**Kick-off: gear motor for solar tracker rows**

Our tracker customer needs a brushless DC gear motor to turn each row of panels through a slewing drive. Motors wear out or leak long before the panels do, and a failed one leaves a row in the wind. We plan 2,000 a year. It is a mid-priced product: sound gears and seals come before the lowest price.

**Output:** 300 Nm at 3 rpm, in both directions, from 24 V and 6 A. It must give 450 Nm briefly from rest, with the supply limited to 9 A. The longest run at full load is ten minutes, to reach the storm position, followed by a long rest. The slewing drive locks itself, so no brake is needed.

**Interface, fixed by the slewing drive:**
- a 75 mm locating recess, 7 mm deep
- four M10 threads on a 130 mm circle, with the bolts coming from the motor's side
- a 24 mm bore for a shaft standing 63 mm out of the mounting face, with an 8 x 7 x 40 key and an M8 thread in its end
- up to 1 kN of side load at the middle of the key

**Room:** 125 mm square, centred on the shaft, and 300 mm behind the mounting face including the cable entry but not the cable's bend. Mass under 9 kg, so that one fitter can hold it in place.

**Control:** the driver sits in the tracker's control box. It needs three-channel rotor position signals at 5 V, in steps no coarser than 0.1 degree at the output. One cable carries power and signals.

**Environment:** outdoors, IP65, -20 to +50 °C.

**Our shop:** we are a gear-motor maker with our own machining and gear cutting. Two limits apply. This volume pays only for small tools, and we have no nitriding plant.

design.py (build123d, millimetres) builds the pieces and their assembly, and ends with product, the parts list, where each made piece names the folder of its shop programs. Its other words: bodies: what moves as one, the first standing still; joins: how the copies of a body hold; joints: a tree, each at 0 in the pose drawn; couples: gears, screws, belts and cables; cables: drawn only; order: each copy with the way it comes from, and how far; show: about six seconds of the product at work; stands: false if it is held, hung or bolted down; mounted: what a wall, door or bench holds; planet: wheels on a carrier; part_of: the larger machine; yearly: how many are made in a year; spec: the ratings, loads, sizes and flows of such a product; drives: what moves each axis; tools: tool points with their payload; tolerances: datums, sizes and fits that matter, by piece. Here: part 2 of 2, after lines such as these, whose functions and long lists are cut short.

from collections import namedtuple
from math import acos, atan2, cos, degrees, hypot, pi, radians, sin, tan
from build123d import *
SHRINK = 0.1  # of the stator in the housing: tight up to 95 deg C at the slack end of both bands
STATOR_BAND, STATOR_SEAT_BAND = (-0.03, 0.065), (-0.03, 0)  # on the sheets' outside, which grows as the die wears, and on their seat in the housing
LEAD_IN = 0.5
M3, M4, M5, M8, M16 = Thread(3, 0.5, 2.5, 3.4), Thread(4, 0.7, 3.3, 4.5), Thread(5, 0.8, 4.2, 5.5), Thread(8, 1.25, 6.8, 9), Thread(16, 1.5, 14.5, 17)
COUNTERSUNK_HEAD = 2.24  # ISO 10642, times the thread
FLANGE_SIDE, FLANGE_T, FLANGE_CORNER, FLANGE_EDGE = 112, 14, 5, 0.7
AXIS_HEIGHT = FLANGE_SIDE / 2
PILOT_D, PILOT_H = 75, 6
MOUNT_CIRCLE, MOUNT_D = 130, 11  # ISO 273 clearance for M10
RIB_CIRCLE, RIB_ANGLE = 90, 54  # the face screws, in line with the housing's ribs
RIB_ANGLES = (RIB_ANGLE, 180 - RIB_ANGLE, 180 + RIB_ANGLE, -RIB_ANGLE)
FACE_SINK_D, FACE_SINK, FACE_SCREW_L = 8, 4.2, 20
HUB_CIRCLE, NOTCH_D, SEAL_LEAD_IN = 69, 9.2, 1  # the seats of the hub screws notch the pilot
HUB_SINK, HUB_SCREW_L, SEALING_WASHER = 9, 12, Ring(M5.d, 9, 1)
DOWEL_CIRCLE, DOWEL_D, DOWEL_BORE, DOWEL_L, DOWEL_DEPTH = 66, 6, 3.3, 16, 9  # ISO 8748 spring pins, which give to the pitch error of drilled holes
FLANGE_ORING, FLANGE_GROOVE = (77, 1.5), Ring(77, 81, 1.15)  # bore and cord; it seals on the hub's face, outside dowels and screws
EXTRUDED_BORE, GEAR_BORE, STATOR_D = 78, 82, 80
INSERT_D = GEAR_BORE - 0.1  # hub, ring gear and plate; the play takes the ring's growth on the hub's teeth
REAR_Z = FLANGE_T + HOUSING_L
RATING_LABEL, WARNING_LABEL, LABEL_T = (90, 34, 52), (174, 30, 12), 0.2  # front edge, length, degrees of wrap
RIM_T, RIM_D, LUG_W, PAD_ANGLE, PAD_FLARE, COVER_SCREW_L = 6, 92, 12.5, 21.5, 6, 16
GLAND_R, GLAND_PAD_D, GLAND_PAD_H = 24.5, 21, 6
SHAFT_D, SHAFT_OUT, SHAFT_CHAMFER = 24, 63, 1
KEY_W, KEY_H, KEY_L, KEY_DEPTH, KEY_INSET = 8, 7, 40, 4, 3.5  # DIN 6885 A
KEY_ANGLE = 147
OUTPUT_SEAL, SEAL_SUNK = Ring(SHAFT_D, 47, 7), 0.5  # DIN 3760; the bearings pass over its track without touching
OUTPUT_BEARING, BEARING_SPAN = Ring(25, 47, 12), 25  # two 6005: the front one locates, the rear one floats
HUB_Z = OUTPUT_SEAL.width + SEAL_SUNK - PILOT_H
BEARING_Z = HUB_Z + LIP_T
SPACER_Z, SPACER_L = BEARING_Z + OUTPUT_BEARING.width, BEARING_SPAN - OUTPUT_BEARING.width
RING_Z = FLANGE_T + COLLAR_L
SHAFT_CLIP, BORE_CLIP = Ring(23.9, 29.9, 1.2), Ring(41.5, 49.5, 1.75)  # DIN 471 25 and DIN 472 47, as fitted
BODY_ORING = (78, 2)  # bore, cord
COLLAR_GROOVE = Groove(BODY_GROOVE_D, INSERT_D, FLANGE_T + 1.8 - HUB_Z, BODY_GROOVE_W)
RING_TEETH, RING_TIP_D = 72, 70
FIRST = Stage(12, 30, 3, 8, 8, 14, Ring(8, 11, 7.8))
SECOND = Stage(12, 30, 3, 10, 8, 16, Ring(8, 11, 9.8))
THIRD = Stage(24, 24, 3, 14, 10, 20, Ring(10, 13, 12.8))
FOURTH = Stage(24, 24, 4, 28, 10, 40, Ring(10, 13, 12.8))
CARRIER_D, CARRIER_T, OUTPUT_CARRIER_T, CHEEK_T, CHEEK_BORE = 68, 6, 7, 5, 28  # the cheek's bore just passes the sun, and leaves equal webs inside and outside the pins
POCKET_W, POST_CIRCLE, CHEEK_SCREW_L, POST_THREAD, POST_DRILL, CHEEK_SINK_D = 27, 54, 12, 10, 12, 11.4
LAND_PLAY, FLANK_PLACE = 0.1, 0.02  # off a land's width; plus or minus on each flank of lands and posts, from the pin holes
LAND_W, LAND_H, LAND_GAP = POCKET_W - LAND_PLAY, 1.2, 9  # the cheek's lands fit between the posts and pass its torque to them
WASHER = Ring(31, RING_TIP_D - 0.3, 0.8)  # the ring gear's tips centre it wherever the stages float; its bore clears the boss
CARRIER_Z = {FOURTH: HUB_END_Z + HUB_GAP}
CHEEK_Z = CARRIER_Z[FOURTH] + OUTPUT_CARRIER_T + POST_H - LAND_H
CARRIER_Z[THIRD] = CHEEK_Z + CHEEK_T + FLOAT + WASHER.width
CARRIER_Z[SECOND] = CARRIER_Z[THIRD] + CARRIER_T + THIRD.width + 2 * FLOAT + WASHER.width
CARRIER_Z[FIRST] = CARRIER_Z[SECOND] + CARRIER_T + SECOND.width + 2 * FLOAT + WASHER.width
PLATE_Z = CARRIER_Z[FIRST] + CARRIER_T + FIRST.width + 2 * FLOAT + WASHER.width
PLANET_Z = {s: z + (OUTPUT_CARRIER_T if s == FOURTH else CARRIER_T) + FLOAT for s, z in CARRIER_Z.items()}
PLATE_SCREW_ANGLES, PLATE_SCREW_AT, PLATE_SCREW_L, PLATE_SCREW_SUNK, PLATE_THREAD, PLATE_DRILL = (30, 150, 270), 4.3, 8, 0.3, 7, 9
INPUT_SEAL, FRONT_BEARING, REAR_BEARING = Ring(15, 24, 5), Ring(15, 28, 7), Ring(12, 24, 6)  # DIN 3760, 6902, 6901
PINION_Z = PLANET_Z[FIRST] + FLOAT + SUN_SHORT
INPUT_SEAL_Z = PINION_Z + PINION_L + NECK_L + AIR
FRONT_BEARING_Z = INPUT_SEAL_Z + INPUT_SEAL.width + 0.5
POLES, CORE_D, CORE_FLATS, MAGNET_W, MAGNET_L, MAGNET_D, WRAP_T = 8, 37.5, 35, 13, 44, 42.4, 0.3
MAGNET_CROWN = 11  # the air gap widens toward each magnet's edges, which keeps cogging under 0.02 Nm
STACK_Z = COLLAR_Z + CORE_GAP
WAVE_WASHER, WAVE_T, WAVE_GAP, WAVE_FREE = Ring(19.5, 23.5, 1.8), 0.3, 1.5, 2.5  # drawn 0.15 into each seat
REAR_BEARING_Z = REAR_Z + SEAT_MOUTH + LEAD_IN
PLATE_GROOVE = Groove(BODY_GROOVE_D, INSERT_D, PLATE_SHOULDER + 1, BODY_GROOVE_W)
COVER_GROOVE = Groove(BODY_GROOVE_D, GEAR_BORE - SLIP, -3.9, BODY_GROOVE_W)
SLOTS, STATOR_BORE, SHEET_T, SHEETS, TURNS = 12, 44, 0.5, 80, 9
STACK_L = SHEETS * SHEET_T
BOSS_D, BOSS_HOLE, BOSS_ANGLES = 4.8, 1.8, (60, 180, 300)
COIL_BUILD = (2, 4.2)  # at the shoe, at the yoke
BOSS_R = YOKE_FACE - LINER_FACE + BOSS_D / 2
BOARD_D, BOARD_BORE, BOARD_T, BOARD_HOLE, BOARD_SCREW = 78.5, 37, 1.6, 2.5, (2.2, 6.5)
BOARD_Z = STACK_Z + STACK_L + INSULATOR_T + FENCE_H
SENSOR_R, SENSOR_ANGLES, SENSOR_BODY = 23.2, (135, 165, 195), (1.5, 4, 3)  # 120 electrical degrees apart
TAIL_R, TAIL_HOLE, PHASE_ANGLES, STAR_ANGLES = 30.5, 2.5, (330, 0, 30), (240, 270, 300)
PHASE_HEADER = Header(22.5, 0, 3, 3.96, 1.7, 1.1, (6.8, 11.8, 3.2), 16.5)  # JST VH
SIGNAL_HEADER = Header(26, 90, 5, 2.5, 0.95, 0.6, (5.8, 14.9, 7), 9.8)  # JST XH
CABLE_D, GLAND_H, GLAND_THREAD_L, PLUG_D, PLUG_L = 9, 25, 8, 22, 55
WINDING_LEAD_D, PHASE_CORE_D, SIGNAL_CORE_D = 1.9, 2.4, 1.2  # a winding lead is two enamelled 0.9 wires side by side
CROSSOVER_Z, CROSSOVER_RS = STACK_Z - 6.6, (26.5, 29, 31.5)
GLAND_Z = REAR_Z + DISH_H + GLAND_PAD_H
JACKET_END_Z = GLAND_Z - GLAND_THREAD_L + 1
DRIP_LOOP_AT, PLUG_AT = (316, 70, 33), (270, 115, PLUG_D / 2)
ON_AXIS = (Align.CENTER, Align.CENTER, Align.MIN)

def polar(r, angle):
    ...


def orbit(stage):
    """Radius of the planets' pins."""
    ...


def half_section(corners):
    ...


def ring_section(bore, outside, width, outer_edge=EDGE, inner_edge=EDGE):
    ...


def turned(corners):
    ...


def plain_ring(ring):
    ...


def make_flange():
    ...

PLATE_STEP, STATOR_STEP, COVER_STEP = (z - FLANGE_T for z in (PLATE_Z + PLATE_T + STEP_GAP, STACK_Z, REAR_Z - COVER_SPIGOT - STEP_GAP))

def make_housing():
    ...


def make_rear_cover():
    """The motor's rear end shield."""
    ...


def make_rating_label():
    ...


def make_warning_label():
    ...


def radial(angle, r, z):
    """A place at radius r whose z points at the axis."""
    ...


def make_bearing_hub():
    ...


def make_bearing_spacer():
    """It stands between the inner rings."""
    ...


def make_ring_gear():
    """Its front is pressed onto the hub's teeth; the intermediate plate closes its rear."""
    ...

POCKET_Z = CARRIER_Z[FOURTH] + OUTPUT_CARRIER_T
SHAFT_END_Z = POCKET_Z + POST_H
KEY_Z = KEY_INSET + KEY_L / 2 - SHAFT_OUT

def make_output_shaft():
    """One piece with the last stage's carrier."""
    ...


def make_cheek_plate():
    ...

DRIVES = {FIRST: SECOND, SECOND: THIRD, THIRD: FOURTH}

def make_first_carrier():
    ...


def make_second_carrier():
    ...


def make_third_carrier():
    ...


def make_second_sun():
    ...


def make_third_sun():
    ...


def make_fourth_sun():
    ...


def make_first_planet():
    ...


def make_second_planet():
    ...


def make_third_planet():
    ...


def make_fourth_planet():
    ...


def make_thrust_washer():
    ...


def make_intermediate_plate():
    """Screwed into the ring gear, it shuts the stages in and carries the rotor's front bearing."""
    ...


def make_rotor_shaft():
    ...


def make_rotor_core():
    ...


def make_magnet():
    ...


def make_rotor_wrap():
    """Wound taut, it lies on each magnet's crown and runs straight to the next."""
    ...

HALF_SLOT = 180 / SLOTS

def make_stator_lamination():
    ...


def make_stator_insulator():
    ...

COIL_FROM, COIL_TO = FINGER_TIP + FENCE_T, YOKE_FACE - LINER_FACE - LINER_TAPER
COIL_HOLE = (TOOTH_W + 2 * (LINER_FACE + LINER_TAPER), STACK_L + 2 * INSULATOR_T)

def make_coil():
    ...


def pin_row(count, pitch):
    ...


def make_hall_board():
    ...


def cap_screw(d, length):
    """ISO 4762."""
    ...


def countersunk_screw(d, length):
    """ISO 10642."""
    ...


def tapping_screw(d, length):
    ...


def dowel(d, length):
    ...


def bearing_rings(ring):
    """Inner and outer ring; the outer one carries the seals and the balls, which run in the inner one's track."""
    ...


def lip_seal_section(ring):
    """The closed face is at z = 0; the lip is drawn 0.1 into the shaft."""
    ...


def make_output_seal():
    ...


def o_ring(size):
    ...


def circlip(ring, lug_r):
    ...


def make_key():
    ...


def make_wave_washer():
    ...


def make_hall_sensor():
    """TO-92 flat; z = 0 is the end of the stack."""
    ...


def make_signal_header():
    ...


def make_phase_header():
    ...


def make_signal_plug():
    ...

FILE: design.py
def make_phase_plug():
    deep, long, high = PHASE_HEADER.size
    with BuildPart() as plug:
        with Locations((-0.5, 0, high)):
            Box(deep - 1, long, PHASE_HEADER.plug_h - high, align=ON_AXIS)
        with Locations(*pin_row(PHASE_HEADER.pins, PHASE_HEADER.pitch)):
            Cylinder(PHASE_HEADER.pin / 2, high + 8, align=ON_AXIS, mode=Mode.SUBTRACT)
    return plug.part


def make_gland():
    with BuildPart() as gland:
        revolve(half_section([(CABLE_D, -GLAND_THREAD_L), (M16.d, -GLAND_THREAD_L), (M16.d, 0), (15.2, 0), (15.2, 5.5), (21.2, 5.5), (21.2, 19), (19.5, 22), (15.2, GLAND_H), (CABLE_D, GLAND_H)]), Axis.Z)
        with BuildSketch():
            RegularPolygon(19 / 2, 6, major_radius=False)
            Circle(CABLE_D / 2, mode=Mode.SUBTRACT)
        extrude(amount=3.5)
    return gland.part


def make_cable_plug():
    """M19 outdoor plug, three power and five signal contacts; the cable enters at z = 0."""
    with BuildPart() as plug:
        revolve(half_section([(0, 0), (12, 0), (17, 16), (17, 36), (PLUG_D, 36, 1), (PLUG_D, PLUG_L, 1), (15, PLUG_L), (15, PLUG_L - 10), (0, PLUG_L - 10)]), Axis.Z)
        with Locations((0, 0, PLUG_L - 10)):
            with PolarLocations(4.5, 3, angular_range=210):
                Cylinder(0.8, 7, align=ON_AXIS)
            with PolarLocations(5, 5, start_angle=190, angular_range=150):
                Cylinder(0.4, 7, align=ON_AXIS)
    return plug.part


# Places

MOTOR_AXIS = Plane(origin=(0, 0, AXIS_HEIGHT), x_dir=(0, 1, 0), z_dir=(1, 0, 0)).location
TO_FRONT = Rot(X=180)


def ratio(stage):
    return 1 + RING_TEETH / stage.sun


def sun_angle(stage, carrier_angle):
    """Where a sun stands when its teeth mesh with the planets of a carrier at that angle."""
    return (180 / stage.sun + ratio(stage) * carrier_angle) % 360


CARRIER_ANGLE = {FOURTH: KEY_ANGLE}
for floating in (THIRD, SECOND, FIRST):
    CARRIER_ANGLE[floating] = sun_angle(DRIVES[floating], CARRIER_ANGLE[DRIVES[floating]])
ROTOR_ANGLE = sun_angle(FIRST, CARRIER_ANGLE[FIRST])


def at(z, angle=0, r=0):
    return MOTOR_AXIS * Rot(Z=angle) * Pos(r, 0, z)


def pin_angles(stage):
    return [CARRIER_ANGLE[stage] + k * 360 / stage.count for k in range(stage.count)]


def on_pins(stage, *zs):
    return [at(z, a, orbit(stage)) for a in pin_angles(stage) for z in zs]


def planet_places(stage):
    return [at(PLANET_Z[stage], a, orbit(stage)) * Rot(Z=-a * RING_TEETH / stage.planet) for a in pin_angles(stage)]


def cage_places(stage):
    rows = int(stage.width // stage.cage.width)
    return on_pins(stage, *[PLANET_Z[stage] + (k + 0.5) * stage.width / rows - stage.cage.width / 2 for k in range(rows)])


def in_groove(origin_z, groove):
    return at(origin_z + groove.z + groove.width / 2)


def spot(z, angle=0, r=0):
    return list(at(z, angle, r).position)


QUARTERS = (0, 90, 180, 270)
TOOTH_ANGLES = [2 * HALF_SLOT * k for k in range(SLOTS)]
BOARD_BACK_Z = BOARD_Z + BOARD_T

if __name__ == "__main__":
    face_screw, cover_screw, hub_screw = cap_screw(M4.d, FACE_SCREW_L), cap_screw(M4.d, COVER_SCREW_L), cap_screw(M5.d, HUB_SCREW_L)
    cheek_screw, board_screw = countersunk_screw(M5.d, CHEEK_SCREW_L), tapping_screw(*BOARD_SCREW)
    plate_screw, sealing_washer = countersunk_screw(M3.d, PLATE_SCREW_L), plain_ring(SEALING_WASHER)
    hub_dowel = turned(ring_section(DOWEL_BORE, DOWEL_D, DOWEL_L, LEAD_IN))
    output_inner, output_outer = bearing_rings(OUTPUT_BEARING)
    front_inner, front_outer = bearing_rings(FRONT_BEARING)
    rear_inner, rear_outer = bearing_rings(REAR_BEARING)
    planets = {FIRST: make_first_planet(), SECOND: make_second_planet(), THIRD: make_third_planet(), FOURTH: make_fourth_planet()}
    pins = {stage: dowel(stage.pin, stage.pin_l) for stage in planets}
    cages = {stage: plain_ring(stage.cage) for stage in (FIRST, SECOND, THIRD)}
    washer, body_o_ring = make_thrust_washer(), o_ring(BODY_ORING)
    lamination, insulator, coil, magnet, sensor = make_stator_lamination(), make_stator_insulator(), make_coil(), make_magnet(), make_hall_sensor()
    output_bearing_zs = (BEARING_Z, BEARING_Z + BEARING_SPAN)
    assembly = Compound(children=[
        at(0) * make_flange(),  # Flange-1
        at(FLANGE_T) * make_housing(),  # Housing-1
        at(REAR_Z) * make_rear_cover(),  # Rear cover-1
        at(RATING_LABEL[0], 90 - RATING_LABEL[2] / 2) * make_rating_label(),  # Rating label-1
        at(WARNING_LABEL[0], 90 - WARNING_LABEL[2] / 2) * make_warning_label(),  # Warning label-1
        *[at(FACE_SINK, a, RIB_CIRCLE / 2) * TO_FRONT * face_screw for a in RIB_ANGLES],  # Face screw
        *[at(REAR_Z + RIM_T, a, RIB_CIRCLE / 2) * cover_screw for a in RIB_ANGLES],  # Cover screw
        at(SEAL_SUNK - PILOT_H) * make_output_seal(),  # Output seal-1
        at(HUB_Z) * make_bearing_hub(),  # Bearing hub-1
        *[at(HUB_SINK, a, HUB_CIRCLE / 2) * TO_FRONT * sealing_washer for a in QUARTERS],  # Sealing washer
        *[at(HUB_SINK - SEALING_WASHER.width, a, HUB_CIRCLE / 2) * TO_FRONT * hub_screw for a in QUARTERS],  # Hub screw
        *[at(FLANGE_T - DOWEL_L / 2, a + 45, DOWEL_CIRCLE / 2) * hub_dowel for a in QUARTERS],  # Hub dowel
        at(FLANGE_T - FLANGE_GROOVE.width / 2) * o_ring(FLANGE_ORING),  # Flange O-ring-1
        in_groove(HUB_Z, COLLAR_GROOVE) * body_o_ring,  # Body O-ring-1
        in_groove(PLATE_Z, PLATE_GROOVE) * body_o_ring,  # Body O-ring-2
        in_groove(REAR_Z, COVER_GROOVE) * body_o_ring,  # Body O-ring-3
        *[at(z) * output_inner for z in output_bearing_zs],  # Output bearing inner ring
        *[at(z) * output_outer for z in output_bearing_zs],  # Output bearing outer ring
        at(SPACER_Z) * make_bearing_spacer(),  # Bearing spacer-1
        at(SPACER_Z) * circlip(BORE_CLIP, BORE_CLIP.bore / 2 - 0.5),  # Bore circlip-1
        at(BEARING_Z - SHAFT_CLIP.width) * circlip(SHAFT_CLIP, SHAFT_CLIP.outside / 2),  # Shaft circlip-1
        at(0, KEY_ANGLE) * make_output_shaft(),  # Output shaft-1
        at(KEY_Z, KEY_ANGLE, SHAFT_D / 2 - KEY_DEPTH) * Rot(Y=90) * make_key(),  # Key-1
        at(RING_Z) * make_ring_gear(),  # Ring gear-1
        at(CHEEK_Z, KEY_ANGLE) * make_cheek_plate(),  # Cheek plate-1
        *[at(CHEEK_Z + CHEEK_T - (CHEEK_SINK_D - COUNTERSUNK_HEAD * M5.d) / 2, a + 45, POST_CIRCLE / 2) * cheek_screw for a in pin_angles(FOURTH)],  # Cheek screw
        *[place * pins[FOURTH] for place in on_pins(FOURTH, CARRIER_Z[FOURTH])],  # Fourth pin
        *[place * planets[FOURTH] for place in planet_places(FOURTH)],  # Fourth planet
        at(CARRIER_Z[THIRD], CARRIER_ANGLE[THIRD]) * make_fourth_sun(),  # Fourth sun-1
        at(CARRIER_Z[THIRD], CARRIER_ANGLE[THIRD]) * make_third_carrier(),  # Third carrier-1
        *[place * pins[THIRD] for place in on_pins(THIRD, CARRIER_Z[THIRD])],  # Third pin
        *[place * planets[THIRD] for place in planet_places(THIRD)],  # Third planet
        *[place * cages[THIRD] for place in cage_places(THIRD) + cage_places(FOURTH)],  # Large needle cage
        at(CARRIER_Z[SECOND], CARRIER_ANGLE[SECOND]) * make_third_sun(),  # Third sun-1
        at(CARRIER_Z[SECOND], CARRIER_ANGLE[SECOND]) * make_second_carrier(),  # Second carrier-1
        *[place * pins[SECOND] for place in on_pins(SECOND, CARRIER_Z[SECOND])],  # Second pin
        *[place * planets[SECOND] for place in planet_places(SECOND)],  # Second planet
        *[place * cages[SECOND] for place in cage_places(SECOND)],  # Second needle cage
        at(CARRIER_Z[FIRST], CARRIER_ANGLE[FIRST]) * make_second_sun(),  # Second sun-1
        at(CARRIER_Z[FIRST], CARRIER_ANGLE[FIRST]) * make_first_carrier(),  # First carrier-1
        *[place * pins[FIRST] for place in on_pins(FIRST, CARRIER_Z[FIRST])],  # First pin
        *[place * planets[FIRST] for place in planet_places(FIRST)],  # First planet
        *[place * cages[FIRST] for place in cage_places(FIRST)],  # First needle cage
        *[at(z - WASHER.width) * washer for z in (CARRIER_Z[THIRD], CARRIER_Z[SECOND], CARRIER_Z[FIRST], PLATE_Z)],  # Thrust washer
        at(PLATE_Z) * make_intermediate_plate(),  # Intermediate plate-1
        *[MOTOR_AXIS * radial(a, INSERT_D / 2 - PLATE_SCREW_SUNK, PLATE_Z + PLATE_SCREW_AT) * Rot(X=180) * plate_screw for a in PLATE_SCREW_ANGLES],  # Plate screw
        at(INPUT_SEAL_Z + INPUT_SEAL.width) * TO_FRONT * turned(lip_seal_section(INPUT_SEAL)),  # Input seal-1
        at(FRONT_BEARING_Z) * front_inner,  # Front bearing inner ring-1
        at(FRONT_BEARING_Z) * front_outer,  # Front bearing outer ring-1
        at(PINION_Z, ROTOR_ANGLE) * make_rotor_shaft(),  # Rotor shaft-1
        at(STACK_Z, ROTOR_ANGLE) * make_rotor_core(),  # Rotor core-1
        *[at(STACK_Z, ROTOR_ANGLE + k * 360 / POLES) * magnet for k in range(POLES)],  # Magnet
        at(STACK_Z, ROTOR_ANGLE) * make_rotor_wrap(),  # Rotor wrap-1
        at(REAR_BEARING_Z) * rear_inner,  # Rear bearing inner ring-1
        at(REAR_BEARING_Z) * rear_outer,  # Rear bearing outer ring-1
        at(REAR_BEARING_Z + REAR_BEARING.width + WAVE_GAP / 2) * make_wave_washer(),  # Wave washer-1
        *[at(STACK_Z + k * SHEET_T) * lamination for k in range(SHEETS)],  # Stator lamination
        at(STACK_Z) * TO_FRONT * insulator,  # Stator insulator-1
        at(STACK_Z + STACK_L) * insulator,  # Stator insulator-2
        *[at(STACK_Z + STACK_L / 2, a) * coil for a in TOOTH_ANGLES],  # Coil
        at(BOARD_Z) * make_hall_board(),  # Hall board-1
        *[at(BOARD_BACK_Z, a, BOSS_R) * board_screw for a in BOSS_ANGLES],  # Board screw
        *[at(STACK_Z + STACK_L, a, SENSOR_R) * sensor for a in SENSOR_ANGLES],  # Hall sensor
        at(BOARD_BACK_Z, PHASE_HEADER.angle, PHASE_HEADER.r) * make_phase_header(),  # Phase header-1
        at(BOARD_BACK_Z, PHASE_HEADER.angle, PHASE_HEADER.r) * make_phase_plug(),  # Phase plug-1
        at(BOARD_BACK_Z, SIGNAL_HEADER.angle, SIGNAL_HEADER.r) * make_signal_header(),  # Signal header-1
        at(BOARD_BACK_Z, SIGNAL_HEADER.angle, SIGNAL_HEADER.r) * make_signal_plug(),  # Signal plug-1
        at(GLAND_Z, 0, GLAND_R) * make_gland(),  # Cable gland-1
        Pos(PLUG_AT) * Rot(Y=-90) * make_cable_plug(),  # Cable plug-1
    ])


# Product

def copies(name, count, first=1):
    return [f"{name}-{k}" for k in range(first, first + count)]


def made(name, material, finish):
    return {name: {"folder": name.lower().replace(" ", "_"), "material": material, "finish": finish}}


def bought(name, what, material=None, finish=None, **more):
    return {name: {"bought": what, **({"material": material, "finish": finish} if material else {}), **more}}


def put(names, way=None, travel=60, **more):
    return {"put": names if isinstance(names, list) else [names], **({"from": way, "travel": travel} if way else {}), **more}


def outward(angle):
    return [0, *polar(1, angle)]


FRONT, REAR = [-1, 0, 0], [1, 0, 0]
NAMES = {FIRST: "First", SECOND: "Second", THIRD: "Third", FOURTH: "Fourth"}
CARRIER_BODY = {FIRST: "first carrier", SECOND: "second carrier", THIRD: "third carrier", FOURTH: "output"}
CARRIER_COPY = {FIRST: "First carrier-1", SECOND: "Second carrier-1", THIRD: "Third carrier-1", FOURTH: "Output shaft-1"}
SUN_COPY = {FIRST: "Rotor shaft-1", SECOND: "Second sun-1", THIRD: "Third sun-1", FOURTH: "Fourth sun-1"}
SUN_BODY = {FIRST: "rotor", **{ahead: CARRIER_BODY[stage] for stage, ahead in DRIVES.items()}}
WASHER_COPY = dict(zip((THIRD, SECOND, FIRST), copies("Thrust washer", 3)))
PINS = {stage: copies(f"{name} pin", stage.count) for stage, name in NAMES.items()}
PLANETS = {stage: copies(f"{name} planet", stage.count) for stage, name in NAMES.items()}
CAGES = {FIRST: [[c] for c in copies("First needle cage", FIRST.count)], SECOND: [[c] for c in copies("Second needle cage", SECOND.count)],
         THIRD: [[c] for c in copies("Large needle cage", THIRD.count)], FOURTH: [copies("Large needle cage", 2, THIRD.count + 1 + 2 * k) for k in range(FOURTH.count)]}
PLANET_BODIES = {stage: [f"{name.lower()} planet {k + 1}" for k in range(stage.count)] for stage, name in NAMES.items()}
LAMINATIONS, COILS, MAGNETS, SENSORS = copies("Stator lamination", SHEETS), copies("Coil", SLOTS), copies("Magnet", POLES), copies("Hall sensor", 3)


def hinge(body, on, where):
    return {"name": body, "type": "hinge", "on": on, "moves": body, "at": where, "axis": REAR}


def stage_steps(stage):
    """With the flange down: a washer is laid on the stage below, the carrier is lowered by its pins, and needles and planets follow."""
    return [put(WASHER_COPY[stage], REAR, 90),
            {"group": CARRIER_BODY[stage], "steps": [put(CARRIER_COPY[stage]), put(SUN_COPY[DRIVES[stage]], FRONT), put(PINS[stage], REAR)]},
            put("@" + CARRIER_BODY[stage], REAR, 120), put(sum(CAGES[stage], []), REAR, 80), put(PLANETS[stage], REAR, 80)]


def flank_tolerances(width, seat_z, holes_z):
    """The eight faces where the cheek's lands meet the posts, placed from the seat and two pin holes; all are finished in one set-up."""
    seat, holes = [*polar(CARRIER_D / 2 - 2, 45), seat_z], [[side * orbit(FOURTH), 0, holes_z] for side in (1, -1)]
    flanks = [Vector(orbit(FOURTH), side * width / 2, seat_z - LAND_H / 2).rotate(Axis.Z, a) for a in QUARTERS for side in (1, -1)]
    return {"datums": [seat, *holes], "features": [{"at": list(flank), "place": FLANK_PLACE} for flank in flanks]}


def wire(d, finish, *points):
    return {"d": d, "finish": finish, "through": [["frame", *p] for p in points]}


def coil_end_z(r, side):
    build = COIL_BUILD[0] + (COIL_BUILD[1] - COIL_BUILD[0]) * (r - COIL_FROM) / (COIL_TO - COIL_FROM)
    return STACK_Z + STACK_L / 2 + side * (COIL_HOLE[1] / 2 + build)


def crossover(angle, r):
    """The wire from a coil to the next of its phase, three teeth on."""
    run = [(2, coil_end_z(r, -1)), (22, CROSSOVER_Z), (45, CROSSOVER_Z), (68, CROSSOVER_Z), (88, coil_end_z(r, -1))]
    return wire(WINDING_LEAD_D, "copper", *[(spot(z, angle + a, r), outward(angle + a + 90)) for a, z in run])


def header_pins(header):
    return [list((at(BOARD_BACK_Z + header.plug_h, header.angle, header.r) * Pos(*p)).position) for p in pin_row(header.pins, header.pitch)]


def in_gland(x, y):
    return list((at(JACKET_END_Z, 0, GLAND_R) * Pos(x, y)).position)


SERIES = [crossover(start + 90 * k, r) for start, r in zip(PHASE_ANGLES, CROSSOVER_RS) for k in range(3)]
TAILS = [wire(WINDING_LEAD_D, "copper", (spot(coil_end_z(TAIL_R, 1), a, TAIL_R), REAR), (spot(BOARD_BACK_Z, a, TAIL_R), REAR)) for a in PHASE_ANGLES + STAR_ANGLES]
PHASE_CORES = [wire(PHASE_CORE_D, f"{colour} plastic", (in_gland(0.5, y), FRONT), (pin, FRONT)) for colour, y, pin in zip(("yellow", "green", "blue"), (-2.5, 0, 2.5), header_pins(PHASE_HEADER))]
SIGNAL_CORES = [wire(SIGNAL_CORE_D, f"{colour} plastic", (in_gland(-2, 1.25 * (2 - k)), FRONT), (list((at(JACKET_END_Z - 7) * Pos(18 - k, 16.5 - 1.2 * k)).position), outward(135)), (pin, FRONT))
                for k, (colour, pin) in enumerate(zip(("red", "black", "yellow", "green", "blue"), header_pins(SIGNAL_HEADER)))]
LEAD = wire(CABLE_D, "black rubber", (spot(JACKET_END_Z, 0, GLAND_R), REAR), (spot(GLAND_Z + GLAND_H, 0, GLAND_R), REAR), (list(DRIP_LOOP_AT), [0, 0.85, -0.5]), (list(PLUG_AT), FRONT))

STEEL, GEAR_STEEL, ALLOY = "alloy steel 42CrMo4", "case-hardening steel 16MnCr5", "aluminium 6061-T6"

product = {
    "name": "Brushless planetary gear motor for solar trackers, 24 V, 300 Nm",
    "yearly": 2000,
    "pieces": {
        **made("Flange", ALLOY, "anodised aluminium"),
        **made("Housing", "aluminium 6063-T6", "black anodised"),
        **made("Rear cover", "aluminium A380", "black paint"),
        **made("Bearing hub", "steel C45", "zinc steel"),
        **made("Bearing spacer", "steel C45", "steel"),
        **made("Ring gear", STEEL, "steel"),
        **made("Output shaft", STEEL, "blackened steel"),
        **made("Cheek plate", STEEL, "steel"),
        **made("Third carrier", STEEL, "steel"),
        **made("Second carrier", STEEL, "steel"),
        **made("First carrier", STEEL, "steel"),
        **made("Fourth sun", GEAR_STEEL, "steel"),
        **made("Third sun", GEAR_STEEL, "steel"),
        **made("Second sun", GEAR_STEEL, "steel"),
        **made("Fourth planet", GEAR_STEEL, "steel"),
        **made("Third planet", GEAR_STEEL, "steel"),
        **made("Second planet", GEAR_STEEL, "steel"),
        **made("First planet", GEAR_STEEL, "steel"),
        **made("Thrust washer", "spring steel", "steel"),
        **made("Intermediate plate", ALLOY, "aluminium"),
        **made("Rotor shaft", GEAR_STEEL, "steel"),
        **made("Rotor core", "mild steel S235", "steel"),
        **made("Stator lamination", "electrical steel M400-50A", "steel"),  # EN 10106; the strip is bought with its insulating and bonding varnish
        **made("Stator insulator", "PA6-GF30", "black plastic"),
        **made("Hall board", "FR4", "green"),
        # Every machine screw goes in with medium threadlocker, which is not listed
        **bought("Face screw", f"ISO4762 M4x{FACE_SCREW_L}", "stainless steel 304", "stainless steel"),
        **bought("Cover screw", f"ISO4762 M4x{COVER_SCREW_L}", "stainless steel 304", "stainless steel"),
        **bought("Hub screw", f"ISO4762 M5x{HUB_SCREW_L}", "stainless steel 304", "stainless steel"),
        **bought("Cheek screw", f"ISO10642 M5x{CHEEK_SCREW_L}"),
        **bought("Board screw", "TAPPING {}x{}".format(*BOARD_SCREW)),
        **bought("Plate screw", f"ISO10642 M3x{PLATE_SCREW_L}"),
        **bought("Sealing washer", "bonded sealing washer M5, 9 x 1, self-centring, with NBR lip", "stainless steel 304", "stainless steel"),
        **bought("Hub dowel", f"ISO 8748 heavy-duty coiled spring pin {DOWEL_D} x {DOWEL_L}", "stainless steel 420", "stainless steel"),
        **{f"{name} pin": {"bought": f"hardened and ground bearing pin {s.pin}h5 x {s.pin_l}, 60 HRC, ends ground to 0/-0.1", "material": "bearing steel 100Cr6", "finish": "steel"} for s, name in NAMES.items()},
        **bought("Large needle cage", "needle roller bearing K10x13x13", "bearing steel 100Cr6", "brass", grams=2.3),
        **bought("Second needle cage", "needle roller bearing K8x11x10", "bearing steel 100Cr6", "brass", grams=1.7),
        **bought("First needle cage", "needle roller bearing K8x11x8", "bearing steel 100Cr6", "brass", grams=1.1),
        **bought("Output bearing inner ring", "BEARING 6005"),
        **bought("Output bearing outer ring", "BEARING 6005"),
        **bought("Front bearing inner ring", "BEARING 6902"),
        **bought("Front bearing outer ring", "BEARING 6902"),
        **bought("Rear bearing inner ring", "BEARING 6901"),
        **bought("Rear bearing outer ring", "BEARING 6901"),
        **bought("Wave washer", f"wave spring washer for a {REAR_BEARING.outside} mm bearing, {WAVE_FREE} free, 35 N at {WAVE_GAP}", "spring steel", "steel", flexible=True),
        **bought("Bore circlip", "DIN 472 circlip 47 x 1.75", "spring steel", "blackened steel", flexible=True),
        **bought("Shaft circlip", "DIN 471 circlip 25 x 1.2", "spring steel", "blackened steel", flexible=True),
        **bought("Key", f"DIN 6885 A parallel key {KEY_W} x {KEY_H} x {KEY_L}, hardened and tempered", STEEL, "bright steel"),
        **bought("Output seal", "DIN 3760 AS shaft seal {} x {} x {} NBR".format(*OUTPUT_SEAL), "rubber NBR", "black rubber", grams=14),
        **bought("Input seal", "DIN 3760 A shaft seal 15 x 24 x 5 FKM", "rubber FKM", "brown rubber", grams=3),
        **bought("Flange O-ring", "ORING {}x{}".format(*FLANGE_ORING), "rubber NBR", "black rubber"),
        **bought("Body O-ring", "ORING {}x{}".format(*BODY_ORING), "rubber NBR", "black rubber"),
        **bought("Magnet", f"NdFeB N38SH loaf magnet 13 x 3.7 x 44, crown R{MAGNET_CROWN}", "NdFeB", "nickel", grams=13),
        **bought("Rotor wrap", "resin-bound aramid banding tape", "aramid", "#c8b43c plastic", grams=2.5),
        **bought("Coil", f"enamelled copper winding wire 0.9 mm, {TURNS} turns of 2 strands", "copper", "copper", grams=12),
        **bought("Hall sensor", "Hall sensor SS41F, bipolar latch, 5 V", "PBT-GF30", "black plastic", grams=0.1),
        **bought("Phase header", "JST B3P-VH header, 10 A", "PA6", "white plastic", grams=1),
        **bought("Phase plug", "JST VHR-3N plug, 10 A", "PA6", "white plastic", grams=1.5),
        **bought("Signal header", "JST B5B-XH-A header, 3 A", "PA6", "white plastic", grams=0.5),
        **bought("Signal plug", "JST XHP-5 plug, 3 A", "PA6", "white plastic", grams=0.5),
        **bought("Cable gland", "GLAND M16", "brass", "nickel"),  # sold with an O-ring under its hexagon, which is not drawn
        **bought("Cable plug", "M19 IP67 cable plug, 3 x 15 A and 5 x 2 A", "PA6", "black plastic", grams=30),
        **bought("Rating label", "self-adhesive film label 40 x 34", "PET", "white plastic", grams=0.3),
        **bought("Warning label", "self-adhesive film label 30 x 9", "PET", "#d8501e plastic", grams=0.1),
    },
    # Needle cages and thrust washers creep round at speeds of their own; each is listed with its carrier or plate
    "bodies": {
        "frame": ["Housing-1", "Flange-1"],
        "output": ["Output shaft-1", "Key-1", "Shaft circlip-1", "Bearing spacer-1", "Cheek plate-1", *copies("Cheek screw", 4), *PINS[FOURTH], *sum(CAGES[FOURTH], []), *copies("Output bearing inner ring", 2)],
        **{CARRIER_BODY[s]: [CARRIER_COPY[s], SUN_COPY[ahead], WASHER_COPY[s], *PINS[s], *sum(CAGES[s], [])] for s, ahead in DRIVES.items()},
        **{body: [planet_copy] for s in NAMES for body, planet_copy in zip(PLANET_BODIES[s], PLANETS[s])},
        "rotor": ["Rotor shaft-1", "Rotor core-1", "Rotor wrap-1", *MAGNETS, "Front bearing inner ring-1", "Rear bearing inner ring-1"],
    },
    "joins": [
        ["Key-1", "Output shaft-1", "press"],  # h9 in P9, drawn at their common size
        ["Ring gear-1", "Bearing hub-1", "press"], ["Rotor core-1", "Rotor shaft-1", "press"],
        ["Output seal-1", "Flange-1", "press"], ["Input seal-1", "Intermediate plate-1", "press"],  # their rubber oversize is not drawn
        ["Front bearing inner ring-1", "Rotor shaft-1", "press"], ["Rear bearing inner ring-1", "Rotor shaft-1", "press"],
        *[[ring, "Output shaft-1", "press"] for ring in copies("Output bearing inner ring", 2)],
        *[[pin, other, "press"] for pin in copies("Hub dowel", 4) for other in ("Bearing hub-1", "Flange-1")],  # drawn as fitted; free, they are 6.2 across
        *[[pin, CARRIER_COPY[s], "press"] for s in NAMES for pin in PINS[s]],
        *[[SUN_COPY[ahead], CARRIER_COPY[s], "press"] for s, ahead in DRIVES.items()],
        *[[magnet_copy, other, "glue"] for magnet_copy in MAGNETS for other in ("Rotor core-1", "Rotor wrap-1")],
        *[[sheet, "Housing-1", "press"] for sheet in LAMINATIONS],  # the housing is shrunk on at 170 deg C
        *[[a, b, "glue"] for a, b in zip(LAMINATIONS, LAMINATIONS[1:])],
        ["Stator insulator-1", LAMINATIONS[0], "glue"], ["Stator insulator-2", LAMINATIONS[-1], "glue"],
        *[[coil_copy, end, "glue"] for coil_copy in COILS for end in copies("Stator insulator", 2)],
        *[[part, "Hall board-1", "solder"] for part in [*SENSORS, "Phase header-1", "Signal header-1"]],
        ["Phase plug-1", "Phase header-1", "press"], ["Signal plug-1", "Signal header-1", "press"],  # held by their sprung contacts and latches
        ["Rating label-1", "Housing-1", "glue"], ["Warning label-1", "Housing-1", "glue"],
    ],

    "tolerances": {
        "Cheek plate": flank_tolerances(LAND_W, LAND_H, CHEEK_T / 2), "Output shaft": flank_tolerances(POCKET_W, SHAFT_END_Z, POCKET_Z - OUTPUT_CARRIER_T / 2),
        "Housing": {"features": [{"at": [-STATOR_D / 2, 0, STATOR_STEP + STACK_L / 2], "size": STATOR_SEAT_BAND}]},
        "Stator lamination": {"features": [{"at": [-(STATOR_D + SHRINK) / 2, 0, SHEET_T / 2], "size": STATOR_BAND}]},
    },
    # The first three carriers have no bearing: they float and centre themselves in mesh
    "joints": [
        hinge("output", "frame", spot(SPACER_Z + SPACER_L / 2)),
        *[hinge(CARRIER_BODY[s], "frame", spot(CARRIER_Z[s] + CARRIER_T / 2)) for s in (THIRD, SECOND, FIRST)],
        hinge("rotor", "frame", spot(STACK_Z + STACK_L / 2)),
        *[hinge(body, CARRIER_BODY[s], spot(PLANET_Z[s] + s.width / 2, a, orbit(s))) for s in NAMES for body, a in zip(PLANET_BODIES[s], pin_angles(s))],
    ],
    "couples": [
        couple for s in (FOURTH, THIRD, SECOND, FIRST) for couple in (
            *[{"follows": body, "drive": CARRIER_BODY[s], "ratio": -RING_TEETH / s.planet, "between": [planet_copy, "Ring gear-1"], "planet": True} for body, planet_copy in zip(PLANET_BODIES[s], PLANETS[s])],
            {"follows": SUN_BODY[s], "drive": CARRIER_BODY[s], "ratio": ratio(s), "between": [SUN_COPY[s], PLANETS[s][0]], "planet": True})
    ],
    # 0.088 Nm/A, 0.08 at the worst rotor angle, and 2,350 rpm at 24 V, through 784:1 at 0.8 with the motor's drag:
    # 300 Nm at 3 rpm and 5.5 A; from rest, 300 Nm at 6 A and 450 Nm at the controller's 9 A limit
    "drives": [{"joint": "output", "by": ["Coil-1", "Magnet-1"], "rated": 300, "peak": 450, "speed": 18, "brake": False}],
    "tools": [{"on": "Output shaft-1", "at": spot(KEY_Z), "payload_kg": 0}],
    # Rails, both from the tracker's controller, which holds the fuse, the current limit and the stop circuit:
    #   24 V, 6 A rated, 9 A peak, three phases: cable plug, 3 x AWG 16, phase plug (10 A), board, coils, star point on the board
    #   5 V, 25 mA: cable plug, 2 x 0.25 mm2, signal plug, three Hall sensors; their outputs return on 3 x 0.25 mm2
    "cables": [LEAD, *PHASE_CORES, *SIGNAL_CORES, *TAILS, *SERIES],
    "order": [
        put("Flange-1"), put("Flange O-ring-1", REAR, 15),
        {"group": "hub", "steps": [
            put("Bearing hub-1"), put(copies("Hub dowel", 4), FRONT, 25), put("Body O-ring-1", REAR, 30),
            put(["Output bearing inner ring-1", "Output bearing outer ring-1"], REAR, 45), put("Bore circlip-1", REAR, 30),
            {"group": "output shaft", "steps": [
                put("Output shaft-1"), put(PINS[FOURTH], REAR), put(["Output bearing inner ring-2", "Output bearing outer ring-2"], FRONT, 110), put("Bearing spacer-1", FRONT, 100),
                put([pair[0] for pair in CAGES[FOURTH]], REAR), put([pair[1] for pair in CAGES[FOURTH]], REAR), put(PLANETS[FOURTH], REAR),
                put("Cheek plate-1", REAR, 20), put(copies("Cheek screw", 4), REAR, 25)]},
            # A sleeve through the hub's lip backs the front inner ring, and the rear outer ring slides: no press force passes the balls
            put("@output shaft", REAR, 110), put("Shaft circlip-1", FRONT, 75), put("Ring gear-1", REAR, 70)]},
        put("@hub", REAR, 90), put(copies("Sealing washer", 4), FRONT, 20), put(copies("Hub screw", 4), FRONT, 30),
        # The stages are filled with 80 g of grease, which is not drawn
        *stage_steps(THIRD), *stage_steps(SECOND), *stage_steps(FIRST), put("Thrust washer-4", REAR, 20),
        {"group": "plate", "steps": [
            put("Intermediate plate-1"), put("Input seal-1", REAR, 20), put("Body O-ring-2", REAR, 15),
            {"group": "rotor", "steps": [
                put("Rotor shaft-1"), put("Rotor core-1", REAR, 80),
                *[put(magnet_copy, outward(ROTOR_ANGLE + k * 360 / POLES), 15) for k, magnet_copy in enumerate(MAGNETS)], put("Rotor wrap-1", in_place="wound"),
                put(["Front bearing inner ring-1", "Front bearing outer ring-1"], FRONT, 40), put(["Rear bearing inner ring-1", "Rear bearing outer ring-1"], REAR, 20)]},
            put("@rotor", REAR, 40)]},  # a thin sleeve on the pinion guards the seal's lip, and is drawn off to the front
        put("@plate", REAR, 30),  # the rotor is turned until its pinion meshes
        *[put(screw, outward(a), 15) for screw, a in zip(copies("Plate screw", 3), PLATE_SCREW_ANGLES)],
        {"group": "housing", "steps": [
            put("Housing-1"),
            {"group": "stator", "steps": [
                put(LAMINATIONS[0]), *[put(sheet, REAR, 5) for sheet in LAMINATIONS[1:]],
                put("Stator insulator-1", FRONT, 30), put("Stator insulator-2", REAR, 30), put(COILS, in_place="wound"),
                {"group": "board", "steps": [put("Hall board-1"), put(SENSORS, FRONT, 15), put(["Phase header-1", "Signal header-1"], REAR, 15)]},
                put("@board", REAR, 20), put(copies("Board screw", 3), REAR, 15)]},
            put("@stator", REAR, 80)]},
        # The bore runs on the ring gear for 90 mm before the magnets reach the iron; a rod in the rotor's rear thread holds it centred and down
        put("@housing", REAR, 230), put(copies("Face screw", 4), FRONT, 30),
        # The cable is threaded through the gland before its inner plugs are crimped on; the cover slides along it until the gland is tightened
        put(["Phase plug-1", "Signal plug-1"], REAR, 25),
        {"group": "cover", "steps": [put("Rear cover-1"), put("Body O-ring-3", FRONT, 15), put("Cable gland-1", REAR, 20), put("Wave washer-1", FRONT, 30)]},
        put("@cover", REAR, 30),  # the closed unit is turned over, so that the wave washer lies in its seat
        put(copies("Cover screw", 4), REAR, 25),
        put("Output seal-1", FRONT, 75),
        put("Key-1", outward(KEY_ANGLE), 15),
        put(["Rating label-1", "Warning label-1"], [0, 0, 1], 15),
        put("Cable plug-1", [0, 0, 1], 30),  # it comes moulded on the cable
    ],
    "show": [
        {"move": {"output": 60}, "seconds": 1}, {"move": {"output": 120}, "seconds": 1}, {"move": {"output": 360}, "seconds": 2, "steady": True},
        {"move": {"output": 0}, "seconds": 2, "steady": True},
    ],
    "stands": False,
    "mounted": ["Flange-1"],
    "part_of": "solar tracker",
    "spec": {
        "grams": 7600,
        "volts": 24, "watts": 144, "ip": 65,
        "mates": [["Flange-1", f"PCD {MOUNT_CIRCLE}"], ["Output shaft-1", "M8"]],
        # The shaft drives a worm in line with it; it may bear 1 kN of side load at the key's middle, half of what the front bearing stands
        "loads": [{"joint": "output", "newton_metres": 300}, {"on": "Output shaft-1", "newtons": 1000, "way": [0, 0, -1], "at": spot(KEY_Z)}],
    },
}
